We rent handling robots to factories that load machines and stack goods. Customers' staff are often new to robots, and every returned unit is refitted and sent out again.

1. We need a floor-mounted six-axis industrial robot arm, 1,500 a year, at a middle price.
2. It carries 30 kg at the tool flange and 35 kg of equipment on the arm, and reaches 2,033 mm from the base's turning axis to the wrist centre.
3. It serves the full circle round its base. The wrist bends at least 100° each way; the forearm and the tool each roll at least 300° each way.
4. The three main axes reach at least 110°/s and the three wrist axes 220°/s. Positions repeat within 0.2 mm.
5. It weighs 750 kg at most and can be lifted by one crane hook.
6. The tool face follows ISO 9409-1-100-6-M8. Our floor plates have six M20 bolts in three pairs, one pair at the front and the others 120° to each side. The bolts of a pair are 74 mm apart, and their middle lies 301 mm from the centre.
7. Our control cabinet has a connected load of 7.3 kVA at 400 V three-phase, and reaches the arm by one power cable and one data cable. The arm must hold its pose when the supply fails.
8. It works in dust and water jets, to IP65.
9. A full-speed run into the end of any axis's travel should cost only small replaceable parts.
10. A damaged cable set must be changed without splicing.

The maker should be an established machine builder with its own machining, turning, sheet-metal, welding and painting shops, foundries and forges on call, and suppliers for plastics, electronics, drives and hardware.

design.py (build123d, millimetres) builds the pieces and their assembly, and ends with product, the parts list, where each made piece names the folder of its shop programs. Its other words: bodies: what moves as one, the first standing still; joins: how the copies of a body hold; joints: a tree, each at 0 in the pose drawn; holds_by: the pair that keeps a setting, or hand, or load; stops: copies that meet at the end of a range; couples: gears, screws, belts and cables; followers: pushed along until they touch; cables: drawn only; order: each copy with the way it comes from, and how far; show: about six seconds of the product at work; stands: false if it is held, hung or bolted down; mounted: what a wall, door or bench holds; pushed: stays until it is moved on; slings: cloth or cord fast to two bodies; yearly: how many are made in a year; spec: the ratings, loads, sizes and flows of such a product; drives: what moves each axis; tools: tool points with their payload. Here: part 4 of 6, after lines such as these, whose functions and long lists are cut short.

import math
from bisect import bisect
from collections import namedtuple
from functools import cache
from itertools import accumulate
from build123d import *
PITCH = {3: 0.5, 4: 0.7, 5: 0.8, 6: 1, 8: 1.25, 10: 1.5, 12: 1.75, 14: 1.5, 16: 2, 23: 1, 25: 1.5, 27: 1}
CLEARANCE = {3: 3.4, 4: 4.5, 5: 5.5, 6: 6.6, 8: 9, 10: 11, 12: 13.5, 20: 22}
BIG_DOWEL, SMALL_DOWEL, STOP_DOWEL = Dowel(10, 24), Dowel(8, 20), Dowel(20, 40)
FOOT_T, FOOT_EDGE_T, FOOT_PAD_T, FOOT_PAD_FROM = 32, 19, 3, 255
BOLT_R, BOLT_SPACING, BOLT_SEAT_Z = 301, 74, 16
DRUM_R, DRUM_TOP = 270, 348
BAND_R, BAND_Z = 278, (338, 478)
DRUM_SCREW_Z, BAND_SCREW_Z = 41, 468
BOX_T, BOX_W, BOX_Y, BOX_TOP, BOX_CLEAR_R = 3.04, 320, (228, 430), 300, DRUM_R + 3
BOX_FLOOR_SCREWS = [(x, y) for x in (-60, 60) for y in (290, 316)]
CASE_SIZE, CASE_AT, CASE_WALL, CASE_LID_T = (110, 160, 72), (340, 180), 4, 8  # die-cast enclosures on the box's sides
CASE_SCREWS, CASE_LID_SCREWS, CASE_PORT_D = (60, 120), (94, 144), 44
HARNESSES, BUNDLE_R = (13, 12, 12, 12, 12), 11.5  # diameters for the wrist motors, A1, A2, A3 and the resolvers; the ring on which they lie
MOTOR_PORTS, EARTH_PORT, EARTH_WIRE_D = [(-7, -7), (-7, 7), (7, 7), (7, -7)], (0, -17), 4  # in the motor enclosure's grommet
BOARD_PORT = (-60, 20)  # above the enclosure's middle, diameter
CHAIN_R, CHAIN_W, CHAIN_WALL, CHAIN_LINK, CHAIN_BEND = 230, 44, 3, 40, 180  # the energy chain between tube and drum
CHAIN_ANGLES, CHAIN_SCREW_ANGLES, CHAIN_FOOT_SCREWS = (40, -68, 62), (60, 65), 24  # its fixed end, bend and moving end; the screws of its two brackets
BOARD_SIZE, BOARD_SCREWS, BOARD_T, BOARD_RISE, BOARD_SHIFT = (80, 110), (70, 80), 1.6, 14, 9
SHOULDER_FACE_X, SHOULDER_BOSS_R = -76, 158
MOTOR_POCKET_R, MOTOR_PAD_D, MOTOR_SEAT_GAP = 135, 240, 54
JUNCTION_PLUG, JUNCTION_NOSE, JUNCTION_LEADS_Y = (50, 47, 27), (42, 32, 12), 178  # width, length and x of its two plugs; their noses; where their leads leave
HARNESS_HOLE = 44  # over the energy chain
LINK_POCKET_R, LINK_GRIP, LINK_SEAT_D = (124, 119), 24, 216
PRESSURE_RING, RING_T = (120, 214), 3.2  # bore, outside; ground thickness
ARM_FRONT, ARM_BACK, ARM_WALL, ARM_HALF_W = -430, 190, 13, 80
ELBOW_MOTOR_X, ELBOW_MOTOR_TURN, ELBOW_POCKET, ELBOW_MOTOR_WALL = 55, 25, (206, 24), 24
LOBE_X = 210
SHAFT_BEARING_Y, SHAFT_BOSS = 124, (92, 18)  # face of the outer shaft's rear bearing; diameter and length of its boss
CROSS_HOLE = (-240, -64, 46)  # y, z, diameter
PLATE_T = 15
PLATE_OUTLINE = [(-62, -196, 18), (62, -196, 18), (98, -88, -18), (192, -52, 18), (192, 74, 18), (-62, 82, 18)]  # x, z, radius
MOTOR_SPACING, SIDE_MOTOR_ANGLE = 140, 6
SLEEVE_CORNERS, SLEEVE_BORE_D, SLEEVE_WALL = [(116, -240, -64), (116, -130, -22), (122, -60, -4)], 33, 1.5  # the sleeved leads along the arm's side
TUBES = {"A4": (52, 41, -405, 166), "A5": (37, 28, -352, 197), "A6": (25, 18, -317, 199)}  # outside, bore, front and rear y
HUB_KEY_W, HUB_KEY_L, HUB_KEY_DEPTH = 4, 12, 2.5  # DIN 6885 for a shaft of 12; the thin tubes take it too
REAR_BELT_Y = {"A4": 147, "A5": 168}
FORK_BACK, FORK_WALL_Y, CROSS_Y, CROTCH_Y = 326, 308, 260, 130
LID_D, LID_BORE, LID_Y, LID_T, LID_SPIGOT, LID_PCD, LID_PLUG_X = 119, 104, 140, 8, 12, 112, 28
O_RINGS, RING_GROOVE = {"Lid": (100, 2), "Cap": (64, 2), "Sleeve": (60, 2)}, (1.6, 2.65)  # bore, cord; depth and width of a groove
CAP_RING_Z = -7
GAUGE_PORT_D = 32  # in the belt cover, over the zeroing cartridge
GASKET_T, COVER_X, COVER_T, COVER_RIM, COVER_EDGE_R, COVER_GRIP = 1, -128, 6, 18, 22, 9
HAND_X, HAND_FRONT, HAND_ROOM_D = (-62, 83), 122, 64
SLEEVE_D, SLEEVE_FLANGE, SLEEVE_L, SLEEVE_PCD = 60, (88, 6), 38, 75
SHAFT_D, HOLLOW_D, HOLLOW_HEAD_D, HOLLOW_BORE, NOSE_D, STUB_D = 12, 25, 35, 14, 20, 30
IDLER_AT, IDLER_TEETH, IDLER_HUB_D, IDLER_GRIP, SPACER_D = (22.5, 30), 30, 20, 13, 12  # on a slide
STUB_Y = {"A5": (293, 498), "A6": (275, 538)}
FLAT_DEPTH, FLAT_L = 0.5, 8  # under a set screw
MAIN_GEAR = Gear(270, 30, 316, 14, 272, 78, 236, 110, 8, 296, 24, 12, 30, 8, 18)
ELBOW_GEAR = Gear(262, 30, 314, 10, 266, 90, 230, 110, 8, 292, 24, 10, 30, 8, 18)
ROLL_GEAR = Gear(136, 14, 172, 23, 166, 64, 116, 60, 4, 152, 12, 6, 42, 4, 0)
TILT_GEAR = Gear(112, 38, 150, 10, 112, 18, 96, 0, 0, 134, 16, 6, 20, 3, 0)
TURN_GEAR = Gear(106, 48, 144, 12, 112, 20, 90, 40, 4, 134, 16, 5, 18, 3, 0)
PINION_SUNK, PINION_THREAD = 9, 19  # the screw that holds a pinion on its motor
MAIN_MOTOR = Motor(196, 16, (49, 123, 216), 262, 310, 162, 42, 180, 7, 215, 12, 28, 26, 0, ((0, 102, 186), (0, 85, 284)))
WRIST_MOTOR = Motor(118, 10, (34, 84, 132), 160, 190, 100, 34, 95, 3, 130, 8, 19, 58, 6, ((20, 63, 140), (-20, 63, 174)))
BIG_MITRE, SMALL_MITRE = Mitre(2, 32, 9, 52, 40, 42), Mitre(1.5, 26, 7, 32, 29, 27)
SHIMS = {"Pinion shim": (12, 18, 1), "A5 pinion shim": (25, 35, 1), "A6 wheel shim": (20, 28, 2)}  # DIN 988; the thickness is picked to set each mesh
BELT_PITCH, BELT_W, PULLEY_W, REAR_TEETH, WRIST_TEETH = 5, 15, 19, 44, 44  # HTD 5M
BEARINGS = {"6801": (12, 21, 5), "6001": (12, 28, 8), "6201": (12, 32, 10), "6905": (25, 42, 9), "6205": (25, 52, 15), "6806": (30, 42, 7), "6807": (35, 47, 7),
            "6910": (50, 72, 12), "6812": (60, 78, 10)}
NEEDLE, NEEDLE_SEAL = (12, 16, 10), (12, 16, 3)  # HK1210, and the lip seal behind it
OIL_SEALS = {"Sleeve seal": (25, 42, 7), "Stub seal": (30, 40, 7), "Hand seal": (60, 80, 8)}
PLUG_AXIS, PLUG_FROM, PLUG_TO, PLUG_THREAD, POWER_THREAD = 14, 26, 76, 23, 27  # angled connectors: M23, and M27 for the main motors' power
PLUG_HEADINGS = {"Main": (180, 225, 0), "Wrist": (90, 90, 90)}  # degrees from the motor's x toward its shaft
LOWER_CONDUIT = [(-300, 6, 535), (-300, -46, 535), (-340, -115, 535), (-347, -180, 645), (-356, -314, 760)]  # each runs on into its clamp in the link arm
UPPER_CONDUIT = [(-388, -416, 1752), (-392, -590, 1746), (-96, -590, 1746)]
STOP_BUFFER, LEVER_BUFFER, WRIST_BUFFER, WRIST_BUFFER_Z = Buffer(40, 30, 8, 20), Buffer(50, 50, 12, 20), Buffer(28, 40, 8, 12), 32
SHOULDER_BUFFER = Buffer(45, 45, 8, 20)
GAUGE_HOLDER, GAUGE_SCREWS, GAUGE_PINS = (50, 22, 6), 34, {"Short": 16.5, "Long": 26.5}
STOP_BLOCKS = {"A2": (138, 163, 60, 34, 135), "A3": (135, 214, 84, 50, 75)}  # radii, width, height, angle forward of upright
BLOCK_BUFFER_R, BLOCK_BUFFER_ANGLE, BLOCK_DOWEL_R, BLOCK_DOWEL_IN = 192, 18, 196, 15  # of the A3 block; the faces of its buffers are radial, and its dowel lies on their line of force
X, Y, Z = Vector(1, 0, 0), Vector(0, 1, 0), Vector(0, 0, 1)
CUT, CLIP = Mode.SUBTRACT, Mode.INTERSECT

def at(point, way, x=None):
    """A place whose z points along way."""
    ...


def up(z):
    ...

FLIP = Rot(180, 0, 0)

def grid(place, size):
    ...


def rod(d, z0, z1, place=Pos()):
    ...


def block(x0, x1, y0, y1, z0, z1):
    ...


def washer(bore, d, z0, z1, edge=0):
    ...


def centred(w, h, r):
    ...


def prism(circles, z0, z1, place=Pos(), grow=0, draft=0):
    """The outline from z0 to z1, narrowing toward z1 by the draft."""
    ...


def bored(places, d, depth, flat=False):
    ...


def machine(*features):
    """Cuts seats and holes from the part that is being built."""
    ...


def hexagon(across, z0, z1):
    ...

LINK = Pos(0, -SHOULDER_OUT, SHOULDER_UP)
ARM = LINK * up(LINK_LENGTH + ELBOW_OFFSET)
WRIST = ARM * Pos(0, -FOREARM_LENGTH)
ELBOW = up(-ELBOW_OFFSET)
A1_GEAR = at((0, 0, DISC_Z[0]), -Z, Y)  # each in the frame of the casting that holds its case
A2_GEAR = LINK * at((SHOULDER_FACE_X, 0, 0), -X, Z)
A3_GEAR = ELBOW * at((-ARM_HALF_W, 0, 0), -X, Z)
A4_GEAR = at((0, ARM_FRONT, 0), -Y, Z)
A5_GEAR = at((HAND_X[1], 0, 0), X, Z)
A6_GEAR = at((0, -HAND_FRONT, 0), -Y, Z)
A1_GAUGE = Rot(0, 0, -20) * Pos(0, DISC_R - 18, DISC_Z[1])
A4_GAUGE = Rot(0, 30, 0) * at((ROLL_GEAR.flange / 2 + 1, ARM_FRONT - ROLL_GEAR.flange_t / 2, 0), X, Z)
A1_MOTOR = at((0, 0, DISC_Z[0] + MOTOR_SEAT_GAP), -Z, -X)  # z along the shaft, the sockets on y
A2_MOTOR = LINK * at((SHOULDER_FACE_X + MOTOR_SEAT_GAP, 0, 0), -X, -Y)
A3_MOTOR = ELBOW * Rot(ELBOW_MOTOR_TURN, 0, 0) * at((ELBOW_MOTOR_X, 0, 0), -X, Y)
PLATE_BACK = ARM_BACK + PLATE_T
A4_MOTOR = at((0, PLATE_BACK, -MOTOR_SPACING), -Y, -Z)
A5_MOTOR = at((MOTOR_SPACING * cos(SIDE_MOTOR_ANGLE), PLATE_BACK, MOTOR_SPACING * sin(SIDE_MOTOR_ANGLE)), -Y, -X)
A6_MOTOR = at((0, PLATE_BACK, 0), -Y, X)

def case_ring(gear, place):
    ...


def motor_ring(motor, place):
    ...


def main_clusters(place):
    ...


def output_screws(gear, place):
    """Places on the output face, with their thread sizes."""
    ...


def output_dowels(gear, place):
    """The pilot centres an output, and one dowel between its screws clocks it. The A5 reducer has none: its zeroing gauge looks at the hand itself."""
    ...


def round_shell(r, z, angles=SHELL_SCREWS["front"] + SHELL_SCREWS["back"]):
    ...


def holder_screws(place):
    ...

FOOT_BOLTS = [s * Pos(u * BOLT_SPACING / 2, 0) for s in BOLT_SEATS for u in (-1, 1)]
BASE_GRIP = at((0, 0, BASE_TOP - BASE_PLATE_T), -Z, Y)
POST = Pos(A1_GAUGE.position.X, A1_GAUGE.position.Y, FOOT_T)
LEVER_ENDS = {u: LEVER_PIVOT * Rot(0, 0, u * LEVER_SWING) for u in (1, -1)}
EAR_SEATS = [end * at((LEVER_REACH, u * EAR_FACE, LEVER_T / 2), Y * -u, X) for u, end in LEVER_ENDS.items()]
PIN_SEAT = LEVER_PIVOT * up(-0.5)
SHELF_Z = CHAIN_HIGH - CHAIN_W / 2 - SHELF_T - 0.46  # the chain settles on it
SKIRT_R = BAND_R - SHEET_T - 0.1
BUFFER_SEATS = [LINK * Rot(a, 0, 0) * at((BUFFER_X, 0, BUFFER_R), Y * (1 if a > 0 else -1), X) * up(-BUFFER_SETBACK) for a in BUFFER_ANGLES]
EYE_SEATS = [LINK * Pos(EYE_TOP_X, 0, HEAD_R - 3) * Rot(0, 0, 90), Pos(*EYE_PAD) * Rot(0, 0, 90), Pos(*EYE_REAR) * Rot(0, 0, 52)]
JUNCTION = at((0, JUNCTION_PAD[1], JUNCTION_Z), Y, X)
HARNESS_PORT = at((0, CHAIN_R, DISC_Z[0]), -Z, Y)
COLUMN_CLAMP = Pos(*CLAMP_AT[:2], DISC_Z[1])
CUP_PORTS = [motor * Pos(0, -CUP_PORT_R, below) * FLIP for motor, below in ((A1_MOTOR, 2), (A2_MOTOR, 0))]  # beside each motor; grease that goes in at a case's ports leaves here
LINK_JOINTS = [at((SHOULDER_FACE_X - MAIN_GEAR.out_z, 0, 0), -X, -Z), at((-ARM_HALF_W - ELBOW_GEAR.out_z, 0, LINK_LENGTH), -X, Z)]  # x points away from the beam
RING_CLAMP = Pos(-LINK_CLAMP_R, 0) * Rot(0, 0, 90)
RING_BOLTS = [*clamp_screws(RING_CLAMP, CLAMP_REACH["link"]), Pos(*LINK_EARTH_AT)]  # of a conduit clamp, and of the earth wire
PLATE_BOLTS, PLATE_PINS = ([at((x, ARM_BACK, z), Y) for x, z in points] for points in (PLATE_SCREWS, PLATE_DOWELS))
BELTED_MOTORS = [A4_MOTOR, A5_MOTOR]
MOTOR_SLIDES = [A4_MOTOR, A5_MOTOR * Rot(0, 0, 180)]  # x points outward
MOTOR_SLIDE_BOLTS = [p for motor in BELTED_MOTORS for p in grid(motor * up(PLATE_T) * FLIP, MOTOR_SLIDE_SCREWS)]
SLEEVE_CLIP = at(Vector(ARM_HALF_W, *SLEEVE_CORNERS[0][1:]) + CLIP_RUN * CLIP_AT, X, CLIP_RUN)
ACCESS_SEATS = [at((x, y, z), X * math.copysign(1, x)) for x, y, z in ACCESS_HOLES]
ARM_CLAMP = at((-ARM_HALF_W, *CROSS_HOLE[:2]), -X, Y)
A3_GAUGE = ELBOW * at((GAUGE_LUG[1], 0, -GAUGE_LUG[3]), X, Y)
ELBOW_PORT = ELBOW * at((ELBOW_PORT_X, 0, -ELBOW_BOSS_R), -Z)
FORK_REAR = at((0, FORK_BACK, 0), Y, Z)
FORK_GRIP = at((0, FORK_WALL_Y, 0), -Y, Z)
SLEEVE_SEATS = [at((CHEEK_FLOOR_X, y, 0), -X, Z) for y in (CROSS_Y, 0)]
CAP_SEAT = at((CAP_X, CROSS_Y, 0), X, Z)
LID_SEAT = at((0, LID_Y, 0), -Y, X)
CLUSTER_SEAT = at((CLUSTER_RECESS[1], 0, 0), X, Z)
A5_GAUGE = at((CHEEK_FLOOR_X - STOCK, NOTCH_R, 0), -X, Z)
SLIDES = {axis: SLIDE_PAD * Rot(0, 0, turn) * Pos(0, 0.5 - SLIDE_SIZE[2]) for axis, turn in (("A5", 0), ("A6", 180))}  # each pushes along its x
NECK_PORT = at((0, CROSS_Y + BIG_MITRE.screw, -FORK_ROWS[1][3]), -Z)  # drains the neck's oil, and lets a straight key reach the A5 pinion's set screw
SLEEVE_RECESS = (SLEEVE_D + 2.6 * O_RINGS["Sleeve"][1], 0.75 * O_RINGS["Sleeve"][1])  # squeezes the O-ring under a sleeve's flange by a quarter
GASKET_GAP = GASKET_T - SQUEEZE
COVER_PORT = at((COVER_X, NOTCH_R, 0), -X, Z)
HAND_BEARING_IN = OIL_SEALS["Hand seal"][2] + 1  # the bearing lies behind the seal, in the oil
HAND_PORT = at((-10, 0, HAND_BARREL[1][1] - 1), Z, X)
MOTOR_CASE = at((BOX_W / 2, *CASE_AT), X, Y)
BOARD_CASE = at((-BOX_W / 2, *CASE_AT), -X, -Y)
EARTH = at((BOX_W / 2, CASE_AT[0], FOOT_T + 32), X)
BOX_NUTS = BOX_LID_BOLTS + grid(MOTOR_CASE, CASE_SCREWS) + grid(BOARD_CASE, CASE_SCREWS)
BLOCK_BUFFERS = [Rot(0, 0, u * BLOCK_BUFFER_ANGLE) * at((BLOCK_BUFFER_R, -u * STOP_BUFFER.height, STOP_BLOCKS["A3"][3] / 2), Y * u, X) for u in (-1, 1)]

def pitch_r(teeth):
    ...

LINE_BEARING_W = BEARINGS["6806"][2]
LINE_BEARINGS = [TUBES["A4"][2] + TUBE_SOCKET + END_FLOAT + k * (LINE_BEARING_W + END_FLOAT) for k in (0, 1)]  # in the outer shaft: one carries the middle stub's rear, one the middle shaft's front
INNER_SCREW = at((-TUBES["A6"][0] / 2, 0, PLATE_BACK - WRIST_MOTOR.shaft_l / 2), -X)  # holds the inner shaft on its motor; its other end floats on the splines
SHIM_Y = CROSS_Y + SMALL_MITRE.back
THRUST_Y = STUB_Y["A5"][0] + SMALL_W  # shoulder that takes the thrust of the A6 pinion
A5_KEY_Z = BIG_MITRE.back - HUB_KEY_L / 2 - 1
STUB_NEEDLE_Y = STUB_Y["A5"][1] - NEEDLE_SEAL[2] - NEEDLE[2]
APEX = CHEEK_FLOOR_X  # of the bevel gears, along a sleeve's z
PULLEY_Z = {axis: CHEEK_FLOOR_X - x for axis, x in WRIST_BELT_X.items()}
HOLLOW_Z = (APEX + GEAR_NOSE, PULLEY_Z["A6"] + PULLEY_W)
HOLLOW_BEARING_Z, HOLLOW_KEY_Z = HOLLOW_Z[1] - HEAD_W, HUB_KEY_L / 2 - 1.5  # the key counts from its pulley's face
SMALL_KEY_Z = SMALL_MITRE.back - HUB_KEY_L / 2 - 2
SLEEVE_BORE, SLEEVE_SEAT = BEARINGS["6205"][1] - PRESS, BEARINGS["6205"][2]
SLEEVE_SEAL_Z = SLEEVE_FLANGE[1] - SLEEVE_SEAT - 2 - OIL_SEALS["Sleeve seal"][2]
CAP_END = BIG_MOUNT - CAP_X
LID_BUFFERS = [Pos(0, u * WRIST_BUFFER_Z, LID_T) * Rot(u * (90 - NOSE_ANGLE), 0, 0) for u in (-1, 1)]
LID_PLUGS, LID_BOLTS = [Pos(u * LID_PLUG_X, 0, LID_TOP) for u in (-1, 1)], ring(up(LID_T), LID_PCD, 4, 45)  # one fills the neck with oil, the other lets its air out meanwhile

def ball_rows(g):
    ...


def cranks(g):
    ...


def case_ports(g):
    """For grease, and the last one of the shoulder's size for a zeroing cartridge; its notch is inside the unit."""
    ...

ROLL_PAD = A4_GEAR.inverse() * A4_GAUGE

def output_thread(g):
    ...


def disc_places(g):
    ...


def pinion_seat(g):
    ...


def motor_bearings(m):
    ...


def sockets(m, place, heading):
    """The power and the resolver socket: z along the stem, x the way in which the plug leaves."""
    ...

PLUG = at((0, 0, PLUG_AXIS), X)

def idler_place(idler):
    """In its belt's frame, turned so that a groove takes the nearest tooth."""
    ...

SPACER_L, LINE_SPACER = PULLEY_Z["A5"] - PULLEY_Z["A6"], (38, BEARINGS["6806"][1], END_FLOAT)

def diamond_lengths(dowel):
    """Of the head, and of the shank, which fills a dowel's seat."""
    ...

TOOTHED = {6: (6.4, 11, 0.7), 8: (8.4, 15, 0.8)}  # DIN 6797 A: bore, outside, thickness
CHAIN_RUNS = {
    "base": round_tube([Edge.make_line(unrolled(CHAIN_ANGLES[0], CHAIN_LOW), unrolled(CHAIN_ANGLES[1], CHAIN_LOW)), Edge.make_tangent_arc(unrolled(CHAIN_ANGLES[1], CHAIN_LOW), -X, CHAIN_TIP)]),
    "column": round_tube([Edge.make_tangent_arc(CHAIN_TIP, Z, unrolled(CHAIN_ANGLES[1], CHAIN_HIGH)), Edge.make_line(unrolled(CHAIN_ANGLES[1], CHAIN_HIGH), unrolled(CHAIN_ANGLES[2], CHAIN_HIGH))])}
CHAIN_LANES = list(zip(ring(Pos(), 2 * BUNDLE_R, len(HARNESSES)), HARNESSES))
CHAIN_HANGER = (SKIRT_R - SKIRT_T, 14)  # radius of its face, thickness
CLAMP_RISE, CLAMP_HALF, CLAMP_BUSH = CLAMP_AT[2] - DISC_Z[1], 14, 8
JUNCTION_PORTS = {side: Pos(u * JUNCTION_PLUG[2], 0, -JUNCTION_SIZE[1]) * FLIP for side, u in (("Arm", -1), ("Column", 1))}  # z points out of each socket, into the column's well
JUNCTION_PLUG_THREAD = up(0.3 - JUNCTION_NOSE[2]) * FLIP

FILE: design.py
def case_port(motor):
    """Where the socket sits, on the enclosure's rear wall."""
    return at(((1 if motor else -1) * CASE_SIZE[0] / 2, 0, 41), X * (1 if motor else -1), Y)


POWER_SCREWS, INSERT_DEPTH = (130, 32), 5  # size 24B bulkhead housing
BOARD_POSTS = grid(Pos(0, BOARD_SHIFT, BOARD_RISE), BOARD_SCREWS)


def make_enclosure(motor):
    width, height, depth = CASE_SIZE
    top = depth - CASE_LID_T - GASKET_GAP
    with BuildPart() as case:
        add(prism(centred(width, height, 8), 0, top))
        add(prism(centred(width, height, 8), CASE_WALL, top, grow=-CASE_WALL), mode=CUT)
        add([rod(14, 0, top, p) for p in grid(Pos(), CASE_LID_SCREWS)] + ([] if motor else [rod(7, -BOARD_RISE, 0, p) for p in BOARD_POSTS]))
        machine(bored(grid(up(top), CASE_LID_SCREWS), 4, 14, True), bored(grid(up(CASE_WALL), CASE_SCREWS), CLEARANCE[5], 5))
        if motor:
            add(prism(centred(112, 36, 3), -CASE_WALL, 0, case_port(motor)), mode=CUT)
            machine(bored(grid(case_port(motor), POWER_SCREWS), 4, CASE_WALL + 2, True), bored([up(CASE_WALL)], CASE_PORT_D, 5, True))
        else:
            machine(bored([case_port(motor)], 25, CASE_WALL, True), bored(BOARD_POSTS, 3, 9, True), bored([Pos(0, BOARD_PORT[0], CASE_WALL)], BOARD_PORT[1], 5, True))
    return case.part


@cache
def make_enclosure_lid():
    with BuildPart() as lid:
        add(prism(centred(*CASE_SIZE[:2], 8), 0, CASE_LID_T))
        fillet(lid.faces().sort_by(Axis.Z)[-1].edges(), 2)
        add(prism(centred(CASE_SIZE[0] - 30, CASE_SIZE[1] - 30, 8), 0, CASE_LID_T - 3), mode=CUT)
        machine(bored(grid(up(CASE_LID_T), CASE_LID_SCREWS), 8, 4, True), bored(grid(up(CASE_LID_T), CASE_LID_SCREWS), CLEARANCE[4], 9))
    return lid.part


@cache
def make_enclosure_gasket():
    with BuildPart() as gasket:
        add(prism(centred(*CASE_SIZE[:2], 8), 0, GASKET_T))
        add(prism(centred(*CASE_SIZE[:2], 8), 0, GASKET_T, grow=-CASE_WALL), mode=CUT)
        add([rod(14, 0, GASKET_T, p) for p in grid(Pos(), CASE_LID_SCREWS)])
        machine(bored(grid(up(GASKET_T), CASE_LID_SCREWS), CLEARANCE[4], 2))
    return gasket.part


def make_power_socket():
    with BuildPart() as socket:
        add([prism(centred(140, 43, 4), 0, 4), prism(centred(120, 43, 5), 0, 29), prism(centred(104, 34, 2), -INSERT_DEPTH, 0)])
        add(prism(centred(110, 35, 3), 10, 29), mode=CUT)
        add([rod(6, 10, 24, Pos(x, y)) for x in range(-40, 17, 14) for y in (-8, 8)])  # the nine phases of A1 to A3, and one spare
        add([rod(2.5, 10, 24, Pos(x, y)) for x in (28, 35, 42) for y in (-12, -4, 4, 12)])  # those of A4 to A6, the brakes' pair, and one spare
        add([rod(4, 10, 27, Pos(x, 0)) for x in (-50, 50)])  # earth, which closes first
        machine(bored(grid(up(4), POWER_SCREWS), CLEARANCE[4], 5))
    return socket.part


def make_data_socket():
    with BuildPart() as socket:
        add([rod(25, -8, 0), hexagon(30, 0, 5), washer(0, 23, 4, 24, 1)])
        add(rod(18, 12, 24) - block(7.5, 10, -1, 1, 12, 24), mode=CUT)
    return socket.part


# ================================================================ where each piece sits
ORANGE, BLACK = "#f2690f paint", "#1b1b1d paint"
PLACES, PIECES = {}, {}


def made(name, material, finish, *copies):
    """Lists a piece that the shop makes; each copy is (body, place)."""
    PLACES[name], PIECES[name] = list(copies), {"folder": name.lower().replace(" ", "_"), "material": material, "finish": finish}


def bought(name, sold_as, finish, *copies, **words):
    PLACES[name], PIECES[name] = list(copies), {"bought": sold_as, "finish": finish, **words}


def on(body, frame, places):
    return [(body, frame * p) for p in places]


def thread(place, d, length, male=False):
    return {"male": male, "d": d, "pitch": PITCH[d], "from": list(place.position), "to": list((place * up(-length)).position)}


def screws(name, code, body, frame, places, grip, finish="blackened steel"):
    bought(name, code, finish, *on(body, frame, [p * up(grip) for p in places]))


def dowels(name, dowel, *copies):
    """Each copy's place is on the joint's face, and points away from the piece that the dowel is pressed into."""
    bought(name, f"ISO2338 {dowel.d}x{dowel.length}", "steel", *((body, p * up(-dowel.length / 2)) for body, p in copies))


def diamond_pins(name, dowel, grams, *copies):
    """Placed like dowels, with x on the line to the pilot or the round dowel. Each is pressed to the floor of its seat, and the other piece slips over its head."""
    head, shank = diamond_lengths(dowel)
    bought(name, f"hardened diamond locating pin, head {dowel.d} e8 x {head}, shank {dowel.d} m6 x {shank}", "steel", *copies, material="steel", grams=grams)


# ---------------------------------------------------------------- castings, covers and plates
IRON, CAST_ALLOY, ALLOY = "ductile iron", "aluminium A356", "aluminium 6061-T6"
SHEET, PLATE_STEEL, CARBON_STEEL, TEMPERED, CASE_STEEL, WEAR_STEEL = "steel DC01", "mild steel S235", "steel C45", "alloy steel 42CrMo4", "case-hardening steel 16MnCr5", "wear steel 450 HB"
FIXED = Pos()
BOARD = BOARD_CASE * Pos(0, BOARD_SHIFT, BOARD_RISE) * Rot(0, 0, 180)  # its parts and plugs face the lid
made("Base frame", IRON, ORANGE, ("base", FIXED))
made("Drum", SHEET, BLACK, ("base", FIXED))
made("Drum back", SHEET, BLACK, ("base", FIXED))
made("Chain shelf", PLATE_STEEL, "zinc steel", ("base", up(SHELF_Z)))
made("Connection box", PLATE_STEEL, BLACK, ("base", FIXED))
made("Box lid", PLATE_STEEL, BLACK, ("base", FIXED))
made("Resolver board", "FR4", "green", ("base", BOARD))
made("Rotating column", IRON, ORANGE, ("column", FIXED))
made("Drum band", SHEET, BLACK, ("column", FIXED))
made("Band back", SHEET, BLACK, ("column", FIXED))
made("Junction cover", SHEET, BLACK, ("column", FIXED))
made("Link arm", CAST_ALLOY, ORANGE, ("link", LINK))
made("Pressure ring", WEAR_STEEL, ORANGE, *on("link", LINK, [j * up(LINK_GRIP) for j in LINK_JOINTS]))
made("Fork pressure ring", WEAR_STEEL, "steel", ("fork", WRIST * FORK_GRIP))
made("Arm housing", CAST_ALLOY, ORANGE, ("arm", ARM))
made("Motor plate", ALLOY, ORANGE, ("arm", ARM))  # it, the slides and the three motors are set in sealing compound
made("Motor slide", PLATE_STEEL, ORANGE, *on("arm", ARM, MOTOR_SLIDES))
made("Wrist fork", CAST_ALLOY, ORANGE, ("fork", WRIST))
made("Belt cover", CAST_ALLOY, ORANGE, ("fork", WRIST))
made("Cover gasket", "rubber NBR", "black rubber", ("fork", WRIST))
made("Fork lid", ALLOY, ORANGE, ("fork", WRIST * LID_SEAT))
made("Centring bush", TEMPERED, ORANGE, ("fork", WRIST * CLUSTER_SEAT))
made("Bearing cap", ALLOY, ORANGE, ("fork", WRIST * CAP_SEAT))
made("Hand", CAST_ALLOY, ORANGE, ("hand", WRIST))
FLANGE = WRIST * A6_GEAR * up(TURN_GEAR.out_z)
made("Tool flange", TEMPERED, "blackened steel", ("flange", FLANGE))

# ---------------------------------------------------------------- reducers and motors
REDUCERS = {  # unit: sizes, catalogue words, grams of case, output, disc, crank, ball row and input; for each copy its place and the bodies of case, output and input
    "Main": (MAIN_GEAR, "with zeroing port, 3100 N m, 160:1", (11500, 20000, 3600, 940, 1100, 400), [(A1_GEAR, "column", "base", "A1 rotor"), (A2_GEAR, "column", "link", "A2 rotor")]),
    "Elbow": (ELBOW_GEAR, "1900 N m, 129:1", (11500, 19500, 3600, 940, 1100, 1650), [(ARM * A3_GEAR, "arm", "link", "A3 rotor")]),
    "Roll": (ROLL_GEAR, "hollow, greased for life, with zeroing port and seal seat, 260 N m, 79:1", (5400, 4000, 590, 0, 140, 410), [(ARM * A4_GEAR, "arm", "fork", "A4 shaft")]),
    "Tilt": (TILT_GEAR, "for oil, with centring recess and oil port, 240 N m, 79:1", (1400, 2050, 340, 0, 65, 140), [(WRIST * A5_GEAR, "hand", "fork", "A5 input")]),
    "Turn": (TURN_GEAR, "for oil, 160 N m, 59:1", (1700, 2200, 360, 0, 60, 260), [(WRIST * A6_GEAR, "hand", "flange", "A6 input")])}


def output_of(place):
    """The A2 output is turned so that a gap between its screws, for the conduit's clamp, points along the link arm."""
    return place * Rot(0, 0, 180) if place is A2_GEAR else place


for unit, (g, rating, grams, fitted) in REDUCERS.items():
    sold_as = f"cycloidal reducer with main bearing, {rating}"
    carried = lambda places: [c for p, _, body, _ in fitted for c in on(body, output_of(p), places)]
    holes = [] if g is TURN_GEAR else [thread(p, m, output_thread(g)) for p, m in output_screws(g, up(g.out_z))]
    ports = [thread(p, 5, 9.5) for p in holder_screws(ROLL_PAD)] if g is ROLL_GEAR else [thread(p, 10, 10) for p in case_ports(g)]
    bought(f"{unit} reducer case", sold_as, ORANGE, *((body, p) for p, body, _, _ in fitted), material="steel", grams=grams[0], threads=ports)
    bought(f"{unit} reducer output", sold_as, "steel", *carried([FIXED]), material="steel", grams=grams[1], threads=holes)
    bought(f"{unit} reducer disc", sold_as, "steel", *carried(disc_places(g)), material="steel", grams=grams[2])
    if g.spur:
        bought(f"{unit} reducer crank", sold_as, "steel", *carried(cranks(g)), material="steel", grams=grams[3])
    bought(f"{unit} reducer balls", sold_as, "steel", *carried([up(z) for z in ball_rows(g)]), material="steel", grams=grams[4])
    bought(f"{unit} reducer input", sold_as, "steel", *((body, p) for p, _, _, body in fitted), material="steel", grams=grams[5])
    bought(f"{unit} reducer seal", sold_as, "black rubber", *((body, p * up(g.out_z - 7)) for p, body, _, _ in fitted), material="rubber FKM", grams=g.out_d // 5)
    bought(f"{unit} reducer O-ring", sold_as, "black rubber", *((body, p) for p, body, _, _ in fitted), material="rubber FKM", grams=g.spigot // 60)


def clocking(*units):
    """The body and the place of each output's dowel, which sits in the driven piece and points into the reducer."""
    return [(body, hole * FLIP) for g, _, _, fitted in map(REDUCERS.get, units) for p, _, body, _ in fitted for hole in output_dowels(g, output_of(p) * up(g.out_z))]


diamond_pins("Output dowel", BIG_DOWEL, 12, *clocking("Main", "Elbow"))
diamond_pins("Wrist dowel", SMALL_DOWEL, 7, *clocking("Roll", "Turn"))
dowels("Plate dowel", SMALL_DOWEL, *on("arm", ARM, PLATE_PINS[:1]))
diamond_pins("Plate diamond pin", SMALL_DOWEL, 7, *on("arm", ARM, [at(PLATE_PINS[1].position, Y, PLATE_PINS[0].position - PLATE_PINS[1].position)]))
PORTS = [(body, p * port) for g, _, _, fitted in REDUCERS.values() for p, body, _, _ in fitted for port in case_ports(g)]
A2_GAUGE = PORTS.pop(5)
PORTS += [*on("column", FIXED, CUP_PORTS), ("arm", ARM * ELBOW_PORT), ("fork", WRIST * NECK_PORT)]
bought("Port plug", "screw plug M10 with sealing coat", ORANGE, *PORTS, material="steel", grams=4, threads=[thread(FIXED, 10, 8, True)])

A5_ROTOR = A5_MOTOR * Rot(0, 0, SIDE_MOTOR_ANGLE)
MOTORS = {  # unit: sizes, catalogue words, grams of housing, stator, rotor, brake, resolver and bearing; for each copy its place, its rotor's place and their bodies
    "Main": (MAIN_MOTOR, "3.8 kW, 22 N m at standstill, 55 N m peak, brake 43 N m", (6500, 10000, 6500, 3200, 400, 180),
             [(A1_MOTOR, A1_GEAR * up(-MOTOR_SEAT_GAP), "column", "A1 rotor"), (A2_MOTOR, A2_GEAR * up(-MOTOR_SEAT_GAP), "column", "A2 rotor"),
              (ARM * A3_MOTOR, ARM * A3_GEAR * up(-ARM_HALF_W - ELBOW_MOTOR_X), "arm", "A3 rotor")]),
    "Wrist": (WRIST_MOTOR, "1.3 kW, 4.2 N m at standstill, 12 N m peak, brake 7 N m", (2300, 2700, 1800, 1100, 200, 90),
              [(ARM * A4_MOTOR, ARM * A4_MOTOR, "arm", "A4 rotor"), (ARM * A5_MOTOR, ARM * A5_ROTOR, "arm", "A5 rotor"), (ARM * A6_MOTOR, ARM * at(A6_MOTOR.position, -Y, Z), "arm", "A6 shaft")])}
SOCKETS = []  # body and place: each motor's power socket, then its resolver socket
for unit, (m, rating, grams, fitted) in MOTORS.items():
    sold_as = f"AC servo motor 400 V with brake 24 V, resolver and thermistor for thermal protection, {rating}"
    housed = lambda places: [c for p, _, body, _ in fitted for c in on(body, p, places)]
    bought(f"{unit} motor housing", sold_as, BLACK, *housed([FIXED]), material="aluminium", grams=grams[0])
    bought(f"{unit} motor stator", sold_as, "copper", *housed([FIXED]), material="steel", grams=grams[1])
    bought(f"{unit} motor rotor", sold_as, "steel", *((body, p) for _, p, _, body in fitted), material="steel", grams=grams[2], threads=[thread(up(m.shaft_l), 8, PINION_THREAD)] if m is MAIN_MOTOR else [])
    bought(f"{unit} motor brake", sold_as, "steel", *housed([FIXED]), material="steel", grams=grams[3])
    bought(f"{unit} motor resolver", sold_as, "steel", *housed([FIXED]), material="steel", grams=grams[4])
    bought(f"{unit} motor bearing", sold_as, "steel", *housed(motor_bearings(m)), material="steel", grams=grams[5])
    if m is MAIN_MOTOR:
        bought(f"{unit} motor seal", sold_as, "black rubber", *housed([FIXED]), material="rubber FKM", grams=3)
    both = [(body, s) for (p, _, body, _), heading in zip(fitted, PLUG_HEADINGS[unit]) for s in sockets(m, p, heading)]
    SOCKETS += both
    for name, size, copies in (("socket", PLUG_THREAD, both[1::2]), ("power socket", POWER_THREAD if m is MAIN_MOTOR else PLUG_THREAD, both[::2])):
        bought(f"{unit} motor {name}", sold_as, BLACK, *copies, material="zinc", grams=3 * size, threads=[thread(PLUG * up(PLUG_FROM + 6), size, 14, True)])
for name, size, insert, copies in (("Power plug", POWER_THREAD, "power coding, 6 poles, 630 V 45 A", PLACES["Main motor power socket"]),
                                   ("Motor plug", PLUG_THREAD, "power coding, 6 poles, 630 V 30 A", PLACES["Wrist motor power socket"]),
                                   ("Resolver plug", PLUG_THREAD, "signal coding, 12 poles, screened, 60 V 7 A", PLACES["Main motor socket"] + PLACES["Wrist motor socket"])):
    bought(name, f"keyed circular plug M{size}, {insert}, IP67", "nickel", *((body, s * PLUG) for body, s in copies), material="brass", grams=round(size ** 2 / 5, -1),
           threads=[thread(up(PLUG_FROM + 7), size, 13)])
bought("Elbow seal", "radial shaft seal 50 x 72 x 8", "black rubber", ("arm", ARM * A3_GEAR * up(-ELBOW_GEAR.sunk - 2) * FLIP), material="rubber FKM", grams=25)

# ---------------------------------------------------------------- the wrist's drive train
# The bevel gears run in oil, in the fork's neck and in the hand. Lip seals close every shaft, and O-rings the lid, the cap and the sleeves, so that the belts run dry.
# The faces and screws of the A4, A5 and A6 outputs are set in sealing compound
ALONG = at((0, 0, 0), Y, Z)  # z runs back along the forearm
OUTER, MIDDLE, INNER = ALONG, ALONG * Rot(0, 0, 90 - SIDE_MOTOR_ANGLE), ALONG  # each turned so that its pulley's teeth mesh
REAR_SLEEVE, HAND_SLEEVE = (WRIST * s for s in SLEEVE_SEATS)
HOLLOW_SHAFTS = [("A6 cross", REAR_SLEEVE * Rot(0, 0, 90)), ("A6 hand shaft", HAND_SLEEVE * Rot(0, 0, -90))]
made("Outer drive shaft", CARBON_STEEL, "steel", ("A4 shaft", ARM * OUTER))
made("Middle drive shaft", CARBON_STEEL, "steel", ("A5 shaft", ARM * MIDDLE))
made("Inner drive shaft", CARBON_STEEL, "steel", ("A6 shaft", ARM * INNER))
bought("Set screw M4x3", "ISO4026 M4x3", "blackened steel", ("A6 shaft", ARM * INNER * INNER_SCREW))
made("Middle stub shaft", TEMPERED, "steel", ("A5 shaft", WRIST * ALONG))
made("Inner stub shaft", CASE_STEEL, "steel", ("A6 shaft", WRIST * INNER))
made("Spline bush", TEMPERED, "steel", ("A5 shaft", ARM * ALONG * up(TUBES["A5"][2])))
made("Shaft head", TEMPERED, "steel", ("A6 shaft", ARM * INNER * up(TUBES["A6"][2])))
made("Cross shaft", CASE_STEEL, "steel", ("A5 cross", REAR_SLEEVE))
made("Tilt shaft", CASE_STEEL, "steel", ("A5 input", HAND_SLEEVE))
made("Hollow shaft", TEMPERED, "steel", *HOLLOW_SHAFTS)
made("Bearing sleeve", TEMPERED, "steel", ("fork", REAR_SLEEVE), ("fork", HAND_SLEEVE))
bought("Hub key", f"parallel key DIN6885 A {HUB_KEY_W} x {HUB_KEY_W} x {HUB_KEY_L}", "steel", material="steel", grams=1.4)
bought("Circlip", f"shaft circlip DIN471 {SHAFT_D} x 1", "blackened steel", ("A6 shaft", WRIST * INNER * up(THRUST_Y)), ("A5 input", HAND_SLEEVE * up(HOLLOW_BEARING_Z - 1)),
       material="spring steel", grams=0.5, flexible=True)
for name, copies in (("Pinion shim", [("A6 shaft", WRIST * INNER * up(SHIM_Y)), ("A6 input", WRIST * at((0, -SMALL_MITRE.back, 0), -Y)), ("A5 cross", WRIST * at((BIG_MITRE.back, CROSS_Y, 0), X))]),
                     ("A5 pinion shim", [("A5 shaft", WRIST * ALONG * up(CROSS_Y + BIG_MITRE.back))]), ("A6 wheel shim", [(body, p * up(APEX + SMALL_MITRE.back)) for body, p in HOLLOW_SHAFTS])):
    bore, d, t = SHIMS[name]
    bought(name, f"shim ring DIN988 {bore} x {d} x {t}", "steel", *copies, material="steel", grams=round((d ** 2 - bore ** 2) * t / 160, 1))

MITRES = {  # name: sizes, bore, width of the keyway, hand, phase, copies
    "A5 bevel pinion": (BIG_MITRE, HOLLOW_D, HUB_KEY_W, 1, 0.5, [("A5 shaft", WRIST * ALONG * up(CROSS_Y))]),
    "A5 bevel wheel": (BIG_MITRE, SHAFT_D, HUB_KEY_W, -1, 0, [("A5 cross", WRIST * at((0, CROSS_Y, 0), X, Z))]),
    "A6 bevel pinion": (SMALL_MITRE, SHAFT_D, HUB_KEY_W, 1, 0, [("A6 shaft", WRIST * INNER * up(CROSS_Y)), ("A6 input", WRIST * at((0, 0, 0), -Y, Z))]),
    "A6 bevel wheel": (SMALL_MITRE, NOSE_D, 0, -1, 0, [(body, p * up(APEX)) for body, p in HOLLOW_SHAFTS])}
A5_PULLEY, A6_PULLEY = (WRIST_TEETH, SHAFT_D, 17, PULLEY_Z["A5"] - HOLLOW_Z[1], HUB_KEY_W), (WRIST_TEETH, HOLLOW_HEAD_D, 41, 1, HUB_KEY_W)
PULLEYS = {  # name: teeth, bore, hub diameter and length, width of the keyway, flanges; copies
    "Motor pulley": ((REAR_TEETH, WRIST_MOTOR.shaft, 36, 21, WRIST_MOTOR.key, False), [("A4 rotor", ARM * A4_MOTOR * up(PLATE_BACK - REAR_BELT_Y["A4"] - PULLEY_W)),
                                                                                        ("A5 rotor", ARM * A5_ROTOR * up(PLATE_BACK - REAR_BELT_Y["A5"]) * FLIP)]),
    "Outer shaft pulley": ((REAR_TEETH, BEARINGS["6910"][0], 58, REAR_BELT_Y["A4"] - SHAFT_BEARING_Y, HUB_KEY_W, True), [("A4 shaft", ARM * OUTER * up(REAR_BELT_Y["A4"]))]),
    "Middle shaft pulley": ((REAR_TEETH, BEARINGS["6807"][0], 38, REAR_BELT_Y["A5"] + PULLEY_W - ARM_BACK, HUB_KEY_W, True), [("A5 shaft", ARM * MIDDLE * up(REAR_BELT_Y["A5"]))]),
    "A5 cross pulley": ((*A5_PULLEY, False), [("A5 cross", REAR_SLEEVE * up(PULLEY_Z["A5"]))]),
    "A5 wrist pulley": ((*A5_PULLEY, True), [("A5 input", HAND_SLEEVE * up(PULLEY_Z["A5"]))]),
    "A6 cross pulley": ((*A6_PULLEY, False), on(*HOLLOW_SHAFTS[0], [up(PULLEY_Z["A6"])])),
    "A6 wrist pulley": ((*A6_PULLEY, True), on(*HOLLOW_SHAFTS[1], [up(PULLEY_Z["A6"])]))}
SET_SCREWS, HUB_KEYS = {}, {}  # hub's copy: its set screw's copy, the number of its key


def set_screw(hub, copies, bore, z, outside, keyed):
    """Lists the longest M4 set screw that stays inside each hub, and gives the hub's thread."""
    tip = bore / 2 - (0 if keyed else FLAT_DEPTH)
    length = max(n for n in (5, 8, 12) if tip + n <= outside)
    name, side = f"Set screw M4x{length}", -1 if keyed else 1
    if name not in PLACES:
        bought(name, f"ISO4026 M4x{length}", "blackened steel")
    for k, (body, place) in enumerate(copies, 1):
        PLACES[name].append((body, place * at((side * (tip + length), 0, z), X * side)))
        SET_SCREWS[f"{hub}-{k}"] = name, len(PLACES[name])
    return [thread(at((side * outside, 0, z), X * side), 4, outside - bore / 2)]


def hub_keys(hub, copies, bore, z):
    """Lists a key in each hub whose shaft doesn't come with one."""
    for k, (body, place) in enumerate(copies, 1):
        if body not in ("A4 rotor", "A5 rotor"):
            PLACES["Hub key"].append((body, place * Pos(bore / 2 - HUB_KEY_DEPTH, 0, z)))
            HUB_KEYS[f"{hub}-{k}"] = len(PLACES["Hub key"])


for name, (g, bore, key, hand, _, copies) in MITRES.items():
    bought(name, f"hardened and ground spiral mitre gear, {'left' if hand > 0 else 'right'} hand, module {g.module}, {g.teeth} teeth, bore {bore}" + " with keyway" * bool(key), "steel", *copies,
           material="steel", grams=270 if g is BIG_MITRE else 70, threads=set_screw(name, copies, bore, g.screw, g.hub / 2, key))
    hub_keys(name, copies if key else [], bore, A5_KEY_Z if g is BIG_MITRE else SMALL_KEY_Z)
for name, ((teeth, bore, _, _, key, flanged), copies) in PULLEYS.items():
    bought(name, f"timing pulley {teeth}-5M-{BELT_W}{' with flanges' * flanged}, bore {bore} with keyway", "steel", *copies, material="steel", grams=round(0.3 * teeth ** 2 - 0.07 * bore ** 2),
           threads=set_screw(name, copies, bore, PULLEY_W / 2, pitch_r(teeth) - 0.6, key))
    hub_keys(name, copies, bore, HOLLOW_KEY_Z if name.startswith("A6") else PULLEY_W / 2)
bought("Rear belt", f"timing belt HTD {2 * MOTOR_SPACING + REAR_TEETH * BELT_PITCH}-5M-{BELT_W}", "black rubber", ("arm", ARM * OUTER * up(REAR_BELT_Y["A4"]) * Rot(0, 0, 180)),
       ("arm", ARM * ALONG * up(REAR_BELT_Y["A5"]) * Rot(0, 0, 90 - SIDE_MOTOR_ANGLE)), material="rubber CR", grams=30)
BELT_FRAMES = {"A5": HAND_SLEEVE * up(PULLEY_Z["A5"]) * Rot(0, 0, 90), "A6": HAND_SLEEVE * up(PULLEY_Z["A6"] + PULLEY_W) * Rot(0, 0, 90) * FLIP}
IDLER_Y = {axis: (slide * Pos(*IDLER_AT)).position.Y for axis, slide in SLIDES.items()}
IDLER_FEET = {axis: WRIST * slide * Pos(*IDLER_AT, PULLEY_Z[axis]) for axis, slide in SLIDES.items()}
for axis, frame in BELT_FRAMES.items():
    bought(f"{axis} wrist belt", f"timing belt HTD {2 * CROSS_Y + WRIST_TEETH * BELT_PITCH}-5M-{BELT_W}, for {axis}", "black rubber", ("fork", frame), material="rubber CR", grams=42)
made("Tension slide", CARBON_STEEL, "blackened steel", *on("fork", WRIST, SLIDES.values()))
IDLER = f"toothed idler {IDLER_TEETH}-5M-{BELT_W} on two sealed ball bearings, for a screw M6"
bought("Idler pulley", IDLER, "aluminium", *((f"{axis} idler", frame * idler_place(IDLER_Y[axis])) for axis, frame in BELT_FRAMES.items()), material="aluminium", grams=60)
bought("Idler hub", IDLER, "steel", *on("fork", FIXED, IDLER_FEET.values()), material="steel", grams=30)
bought("Spacer", f"spacer sleeve 6.2 x {SPACER_D} x {SPACER_L}", "zinc steel", ("fork", IDLER_FEET["A5"] * up(-SPACER_L)), material="steel", grams=13)

BEARING_PLACES = {  # code: grams; for each copy the bodies of its outer and inner ring, and its place
    "6910": (130, [("arm", "A4 shaft", ARM * ALONG * up(SHAFT_BEARING_Y - BEARINGS["6910"][2]))]),
    "6807": (28, [("arm", "A5 shaft", ARM * ALONG * up(ARM_BACK))]),
    "6806": (26, [("A4 shaft", "A5 shaft", ARM * ALONG * up(y)) for y in LINE_BEARINGS]),
    "6905": (42, [("fork", "A5 shaft", WRIST * FORK_REAR * up(-ROLL_GEAR.pilot_t - BEARINGS["6905"][2]))]),
    "6205": (128, [("fork", body, p * up(z)) for body, p in HOLLOW_SHAFTS for z in (-SLEEVE_L, SLEEVE_FLANGE[1] - SLEEVE_SEAT)]),
    "6201": (36, [("fork", "A5 cross", WRIST * CAP_SEAT * up(CAP_END))]),
    "6812": (104, [("hand", "fork", WRIST * at((HAND_X[0] + HAND_BEARING_IN, 0, 0), X))]),
    "6801": (6, [("A5 shaft", "A6 shaft", WRIST * INNER * up(STUB_Y["A5"][0]))]),
    "6001": (22, [(body, inner, p * up(HOLLOW_BEARING_Z)) for (body, p), inner in zip(HOLLOW_SHAFTS, ("A5 cross", "A5 input"))])}
for code, (grams, fitted) in BEARING_PLACES.items():
    sold_as = "sealed ball bearing {}-2RS, {} x {} x {}".format(code, *BEARINGS[code])
    bought(f"Bearing {code} outer ring", sold_as, "steel", *((body, p) for body, _, p in fitted), material="steel", grams=grams / 2)
    bought(f"Bearing {code} inner ring", sold_as, "steel", *((body, p) for _, body, p in fitted), material="steel", grams=grams / 2)
bought("Needle bearing", "drawn cup needle bearing HK1210", "steel", ("A5 shaft", WRIST * ALONG * up(STUB_NEEDLE_Y)), *((body, p * up(HOLLOW_Z[0])) for body, p in HOLLOW_SHAFTS),
       material="steel", grams=5)
bought("Needle seal", "radial shaft seal {} x {} x {}".format(*NEEDLE_SEAL), "black rubber", *((body, p * up(HOLLOW_Z[0] + NEEDLE[2])) for body, p in HOLLOW_SHAFTS),
       ("A5 shaft", WRIST * ALONG * up(STUB_NEEDLE_Y + NEEDLE[2])), material="rubber NBR", grams=0.6)
bought("Line spacer", "spacer ring {} x {} x {}".format(*LINE_SPACER), "steel", ("A4 shaft", ARM * ALONG * up(LINE_BEARINGS[0] + LINE_BEARING_W)), material="steel", grams=6)
for name, copies in (("Sleeve seal", [("fork", p * up(SLEEVE_SEAL_Z)) for p in (REAR_SLEEVE, HAND_SLEEVE)]), ("Stub seal", [("fork", WRIST * FORK_REAR * up(2 - ROLL_GEAR.pilot_t))]),
                     ("Hand seal", [("hand", WRIST * at((HAND_X[0] + OIL_SEALS["Hand seal"][2], 0, 0), -X))])):
    bought(name, "radial shaft seal {} x {} x {}".format(*OIL_SEALS[name]), "black rubber", *copies, material="rubber FKM", grams=OIL_SEALS[name][1] // 4)
for name, seats in (("Lid", [LID_SEAT * up(-LID_SPIGOT / 2)]), ("Cap", [CAP_SEAT * up(CAP_RING_Z)]), ("Sleeve", [s * up(-SLEEVE_RECESS[1] / 2) for s in SLEEVE_SEATS])):
    bought(f"{name} O-ring", "ORING {}x{}".format(*O_RINGS[name]), "black rubber", *on("fork", WRIST, seats))

# ---------------------------------------------------------------- stops, zeroing gauges and fittings
A2_STOP = LINK * Rot(STOP_BLOCKS["A2"][4], 0, 0) * at((SHOULDER_FACE_X - MAIN_GEAR.flange_t, 0, 0), -X, Z)
A3_STOP = ARM * ELBOW * Rot(STOP_BLOCKS["A3"][4], 0, 0) * at((-ARM_HALF_W - ELBOW_GEAR.flange_t, 0, 0), -X, Z)
made("A2 stop block", CARBON_STEEL, ORANGE, ("column", A2_STOP))
made("A3 stop block", CARBON_STEEL, ORANGE, ("arm", A3_STOP))
bought("Stop dowel", f"hardened dowel pin ISO8734 {STOP_DOWEL.d} x {STOP_DOWEL.length}", "steel", ("arm", A3_STOP * Pos(BLOCK_DOWEL_R, 0, BLOCK_DOWEL_IN - STOP_DOWEL.length)),
       material="steel", grams=98)
made("Stop lever", WEAR_STEEL, BLACK, ("stop lever", LEVER_ENDS[1]))
made("Pivot pin", TEMPERED, "steel", ("base", PIN_SEAT))
GAUGES = [("column", A1_GAUGE), ("arm", ARM * A3_GAUGE), ("arm", ARM * A4_GAUGE), ("fork", WRIST * A5_GAUGE)]
made("Gauge holder", ALLOY, "aluminium", *GAUGES)
made("Zeroing post", CARBON_STEEL, BLACK, ("base", POST))
CARTRIDGES = [(body, p * up(GAUGE_HOLDER[2])) for body, p in GAUGES] + [A2_GAUGE]  # A6 is zeroed at the marks on its flange and its reducer's case
for size, copies in (("Long", CARTRIDGES[:3]), ("Short", CARTRIDGES[3:])):
    bought(f"{size} cartridge", f"zeroing cartridge M10 with cap and sprung pin of {GAUGE_PINS[size]}", "steel", *copies, material="steel", grams=30, threads=[thread(FIXED, 10, 8, True)])
BUFFERS = {  # name: sizes, catalogue words, material, copies; a crush buffer is replaced after a hit
    "Stop buffer": (STOP_BUFFER, "crush buffer for robot axes, 45 kN over 18, 800 J,", "TPU", on("arm", A3_STOP, BLOCK_BUFFERS)),
    "Shoulder buffer": (SHOULDER_BUFFER, "crush buffer for robot axes, 70 kN over 25, 1750 J,", "TPU", on("column", FIXED, BUFFER_SEATS)),
    "Lever buffer": (LEVER_BUFFER, "crush buffer for robot axes, 110 kN over 25, 2700 J,", "TPU", on("base", FIXED, EAR_SEATS)),
    "Wrist buffer": (WRIST_BUFFER, "crush buffer for robot axes, 11 kN over 24, 264 J,", "TPU", on("fork", WRIST * LID_SEAT, LID_BUFFERS))}
for name, (b, kind, material, copies) in BUFFERS.items():
    sold_as = f"{kind} {b.d} x {b.height} with stud M{b.m} x {b.stud}"
    bought(f"{name} stud", sold_as, "zinc steel", *copies, material="steel", grams=round(b.d ** 2 / 60), threads=[thread(FIXED, b.m, b.stud, True)])
    bought(f"{name} pad", sold_as, "black rubber", *copies, material=material, grams=round(b.d ** 2 * b.height / 1100))
bought("Eye bolt", "eye bolt DIN580 M16, 700 kg", "zinc steel", *on("column", FIXED, EYE_SEATS), material="steel", grams=280, threads=[thread(FIXED, 16, 27, True)])
bought("Sealing ring", "sealing ring DIN7603 A 14 x 18 x 1.5", "aluminium", ("fork", WRIST * CLUSTER_SEAT), ("hand", WRIST * HAND_PORT), *on("fork", WRIST * LID_SEAT, LID_PLUGS), material="aluminium", grams=0.4)
bought("Grease plug", "screw plug DIN908 M14x1.5", ORANGE, *((body, p * up(1.5)) for body, p in PLACES["Sealing ring"]), material="steel", grams=18, threads=[thread(FIXED, 14, 12, True)])
bought("Access cap", "hole plug for 50", "black plastic", *on("arm", ARM, ACCESS_SEATS), material="TPE", grams=9)
bought("Gauge cap", f"hole plug for {GAUGE_PORT_D}", ORANGE, ("fork", WRIST * COVER_PORT), material="TPE", grams=4)
RING_TOPS = [p * up(RING_T) for _, p in PLACES["Pressure ring"]]
LINK_CLAMPS = [top * RING_CLAMP for top in RING_TOPS]
LINK_PORTS = [clamp * at((0, CLAMP_HALF, CLAMP_RISE), Y, X) for clamp in LINK_CLAMPS]  # where the leads leave each clamp for the hollow beam
LOWER_END, UPPER_END = ([(port * up(z)).position for z in (-beyond, -CLAMP_BUSH)] for port, beyond in zip(LINK_PORTS, (100, 84)))
CONDUITS = {"Lower": [*LOWER_CONDUIT, *LOWER_END], "Upper": [*UPPER_END[::-1], *UPPER_CONDUIT]}
bought("Column conduit clamp", "hinged foot clamp for corrugated conduit 52", "black plastic", ("column", COLUMN_CLAMP), material="PA6-GF30", grams=90)
bought("Link conduit clamp", "hinged foot clamp for corrugated conduit 52, with slit strain relief bush", "black plastic", *on("link", FIXED, LINK_CLAMPS), material="PA6-GF30", grams=100)
bought("Arm conduit clamp", "flanged clamp for corrugated conduit 52", "black plastic", ("arm", ARM * ARM_CLAMP), material="PA6-GF30", grams=130)
for name, body in (("Fixed chain run", "base"), ("Moving chain run", "column")):
    bought(name, f"closed energy chain {CHAIN_W} x {CHAIN_W} for circular travel, bend {CHAIN_BEND}, the end with the bracket for the {body}", "black plastic", (body, FIXED), material="PA6-GF30",
           grams=20 * len(CHAIN_RUNS[body]) + 100, threads=[thread(p, 6, CHAIN_HANGER[1]) for p in round_shell(CHAIN_HANGER[0], BAND_SCREW_Z, CHAIN_SCREW_ANGLES) if body == "column"])
bought("Lead sleeve", f"self-closing wrap-round cable sleeve {SLEEVE_BORE_D}", "black plastic", ("arm", ARM), material="PET", grams=20, flexible=True)
bought("Sleeve clip", "P-clip 36 for a screw M6", "black plastic", ("arm", ARM * SLEEVE_CLIP), material="PA66", grams=6, flexible=True)
bought("Lower conduit", "divisible corrugated conduit 52, polyurethane, flexible", "black plastic", ("column", FIXED), material="TPU", grams=330)
bought("Upper conduit", "divisible corrugated conduit 52, polyurethane, highly flexible", "black plastic", ("arm", FIXED), material="TPU", grams=300)
bought("Junction", "modular bulkhead socket for two keyed plugs, 6 snap-in modules with crimp contacts: 9 x 40 A, 24 x 10 A, 50 screened, earth; 690 V, IP65", "black plastic",
       ("column", JUNCTION), material="PA6-GF30", grams=450)
for side, port in JUNCTION_PORTS.items():
    bought(f"{side} harness plug", f"modular plug with side entry and jack thread M5, 3 snap-in modules, keyed for the {side.lower()}'s leads, 690 V 40 A, IP65", "black plastic",
           ("column", JUNCTION * port), material="PA6-GF30", grams=160, threads=[thread(JUNCTION_PLUG_THREAD, 5, JUNCTION_NOSE[2])])
CASE_TOP = up(CASE_SIZE[2] - CASE_LID_T - GASKET_GAP)
CASE_LIDS = [case * CASE_TOP * up(GASKET_GAP) for case in (MOTOR_CASE, BOARD_CASE)]
for name, place, motor in (("Motor enclosure", MOTOR_CASE, True), ("Board enclosure", BOARD_CASE, False)):
    holes = [thread(p, 4, 14) for p in grid(CASE_TOP, CASE_LID_SCREWS)]
    holes += [thread(p, 4, CASE_WALL + 2) for p in grid(case_port(True), POWER_SCREWS)] if motor else [thread(p, 3, 9) for p in BOARD_POSTS]
    holes += [] if motor else [thread(case_port(False), 25, CASE_WALL)]
    bought(name, f"die-cast enclosure 160 x 110 x 72, IP65, ported for the {'power' if motor else 'data'} socket", BLACK, ("base", place), material="aluminium", grams=620, threads=holes)
GROMMETS = {  # name: hole, ports, copy
    "Motor grommet": (CASE_PORT_D, [(*p, d) for p, d in zip(MOTOR_PORTS, HARNESSES)] + [(*EARTH_PORT, EARTH_WIRE_D)], ("base", MOTOR_CASE * up(CASE_WALL))),
    "Board grommet": (BOARD_PORT[1], [(0, 0, HARNESSES[-1])], ("base", BOARD_CASE * Pos(0, BOARD_PORT[0], CASE_WALL))),
    "Column grommet": (HARNESS_HOLE, [(lane.position.X, lane.position.Y, d) for lane, d in CHAIN_LANES], ("column", HARNESS_PORT)),
    "Arm grommet": (CROSS_HOLE[2], [], ("arm", ARM * at((ARM_HALF_W, *CROSS_HOLE[:2]), X)))}
for name, (hole, ports, copy) in GROMMETS.items():
    cables = "slit, for cables of " + ", ".join(str(d) for _, _, d in ports) if ports else "open"
    bought(name, f"grommet for a hole of {hole}, {cables}", "black rubber", copy, material="rubber EPDM", grams=9 if ports else 6)
LID_SET = "lid of die-cast enclosure 160 x 110, with gasket"
bought("Enclosure lid", LID_SET, BLACK, *on("base", FIXED, CASE_LIDS), material="aluminium", grams=225)
bought("Enclosure gasket", LID_SET, "black rubber", *on("base", FIXED, [p * up(-GASKET_GAP) for p in CASE_LIDS]), material="rubber CR", grams=3)
EARTH_LUG = EARTH * up(-BOX_T) * FLIP
LINK_LUG_SEAT = RING_TOPS[0] * RING_BOLTS[2] * Rot(0, 0, 180)
bought("Earth lug", "crimp ring terminal M6 for the earth wire", "nickel", ("base", EARTH_LUG), ("link", LINK_LUG_SEAT), material="copper", grams=2)
bought("Power socket", "heavy-duty connector, bulkhead housing 24B with flange gasket, contacts 10 x 70 A and 12 x 16 A and earth, 690 V", "grey paint", ("base", MOTOR_CASE * case_port(True)),
       material="aluminium", grams=420)
bought("Data socket", "keyed circular socket M23, 17 poles, thread M25x1.5 with O-ring", "nickel", ("base", BOARD_CASE * case_port(False)), material="brass", grams=70, threads=[thread(FIXED, 25, 8, True)])

# ---------------------------------------------------------------- screws
# Those of the drives, set screws and buffers' studs go in with thread locker.
bought("Clinch nut", "CLINCH M5", "zinc steel", *on("base", FIXED, [p * up(-BOX_T) * FLIP for p in BOX_NUTS]))
bought("Lock washer", "spring lock washer M6, DIN 127 B, 6.1 x 11.8 x 1.6", "zinc steel", ("base", EARTH_LUG * up(1)), material="steel", grams=1)
for m, copies in ((6, on("base", FIXED, round_shell(DRUM_R, DRUM_SCREW_Z)) + on("column", FIXED, round_shell(BAND_R, BAND_SCREW_Z)) + [("link", LINK_LUG_SEAT * up(1))]),
                  (8, [("base", Pos(x, y, FOOT_T + BOX_T)) for x, y in BOX_FLOOR_SCREWS])):
    bought(f"Toothed washer M{m}", "toothed lock washer DIN 6797 A, {} x {} x {}".format(*TOOTHED[m]), "zinc steel", *copies, material="steel", grams=m / 20)
bought("Earth nut", "ISO4032 M6", "zinc steel", ("base", EARTH_LUG * up(1 + 1.6)))
bought("Screw seal", "sealing ring DIN7603 A 5 x 9 x 1", "aluminium", *(("base", p * up(CASE_WALL)) for case in (MOTOR_CASE, BOARD_CASE) for p in grid(case, CASE_SCREWS)), material="aluminium", grams=0.1)
bought("Foot washer", "ISO7089 M20", "zinc steel", *on("base", FIXED, FOOT_BOLTS))
bought("Foot bolt", "hexagon foundation bolt M20, class 10.9", "zinc steel", *on("base", FIXED, [p * up(3) for p in FOOT_BOLTS]), material="steel", grams=125,
       threads=[{"male": True, "d": 20, "pitch": 2.5, "from": [0, 0, 0], "to": [0, 0, -BOLT_SEAT_Z - 3]}])


def under_block(axis, gear, place, wanted):
    """The places of a case's screw ring that lie under the stop block, or the others."""
    block_at = (A2_STOP if axis == "A2" else A3_STOP) * Pos(gear.pcd / 2, 0)
    return [p for p in case_ring(gear, place) if ((p.position - block_at.position).length < STOP_BLOCKS[axis][2] / 2) == wanted]


def taps(gear, place, m):
    return [p for p, size in output_screws(gear, place) if size == m]


screws("Drum screw", "ISO7380 M6x12", "base", FIXED, round_shell(DRUM_R, DRUM_SCREW_Z), TOOTHED[6][2])
screws("Band screw", "ISO7380 M6x12", "column", FIXED, round_shell(BAND_R, BAND_SCREW_Z), TOOTHED[6][2])
screws("Chain hanger screw", "ISO7380 M6x30", "column", FIXED, round_shell(SKIRT_R, BAND_SCREW_Z, CHAIN_SCREW_ANGLES), 0)
screws("A1 case screw", "ISO4762 M12x35", "column", FIXED, case_ring(MAIN_GEAR, A1_GEAR), MAIN_GEAR.flange_t)
screws("A1 output screw", "ISO4762 M12x45", "base", FIXED, main_clusters(BASE_GRIP), 0)
screws("A2 case screw", "ISO4762 M12x35", "column", FIXED, under_block("A2", MAIN_GEAR, A2_GEAR, False), MAIN_GEAR.flange_t, ORANGE)
screws("A2 stop screw", "ISO4762 M12x70", "column", FIXED, under_block("A2", MAIN_GEAR, A2_GEAR, True), MAIN_GEAR.flange_t + STOP_BLOCKS["A2"][3], ORANGE)
screws("A2 output screw", "ISO4762 M12x45", "link", LINK, main_clusters(LINK_JOINTS[0]), LINK_GRIP + RING_T, ORANGE)
screws("A3 case screw", "ISO4762 M10x30", "arm", FIXED, under_block("A3", ELBOW_GEAR, ARM * A3_GEAR, False), ELBOW_GEAR.flange_t, ORANGE)
screws("A3 stop screw", "ISO4762 M10x80", "arm", FIXED, under_block("A3", ELBOW_GEAR, ARM * A3_GEAR, True), ELBOW_GEAR.flange_t + STOP_BLOCKS["A3"][3], ORANGE)
screws("A3 output screw", "ISO4762 M12x45", "link", LINK, main_clusters(LINK_JOINTS[1]), LINK_GRIP + RING_T, ORANGE)
bought("Pinion screw", "ISO4762 M8x30", "blackened steel", *((body, p * pinion_seat(MAIN_GEAR)) for body, p in PLACES["Main reducer input"]))
screws("Elbow pinion screw", "ISO4762 M8x110", "A3 rotor", ARM * A3_GEAR, [pinion_seat(ELBOW_GEAR)], 0)

screws("Column motor screw", "ISO4762 M12x30", "column", FIXED, motor_ring(MAIN_MOTOR, A1_MOTOR) + motor_ring(MAIN_MOTOR, A2_MOTOR), MAIN_MOTOR.flange_t)
screws("A3 motor screw", "ISO4762 M12x35", "arm", ARM, motor_ring(MAIN_MOTOR, A3_MOTOR), MAIN_MOTOR.flange_t)
screws("Wrist motor screw", "ISO4762 M8x25", "arm", ARM, motor_ring(WRIST_MOTOR, A6_MOTOR), WRIST_MOTOR.flange_t)
screws("Belted motor screw", "ISO4762 M8x20", "arm", ARM, [p for m in BELTED_MOTORS for p in motor_ring(WRIST_MOTOR, m)], WRIST_MOTOR.flange_t)
screws("Motor slide screw", "ISO4762 M6x30", "arm", ARM, MOTOR_SLIDE_BOLTS, PLATE_T, ORANGE)
PLATE_EDGES = [-PLATE_OUTLINE[0][1] + PLATE_OUTLINE[0][2] - MOTOR_SPACING, LOBE_X - A5_MOTOR.position.X]  # from each belted motor's axis
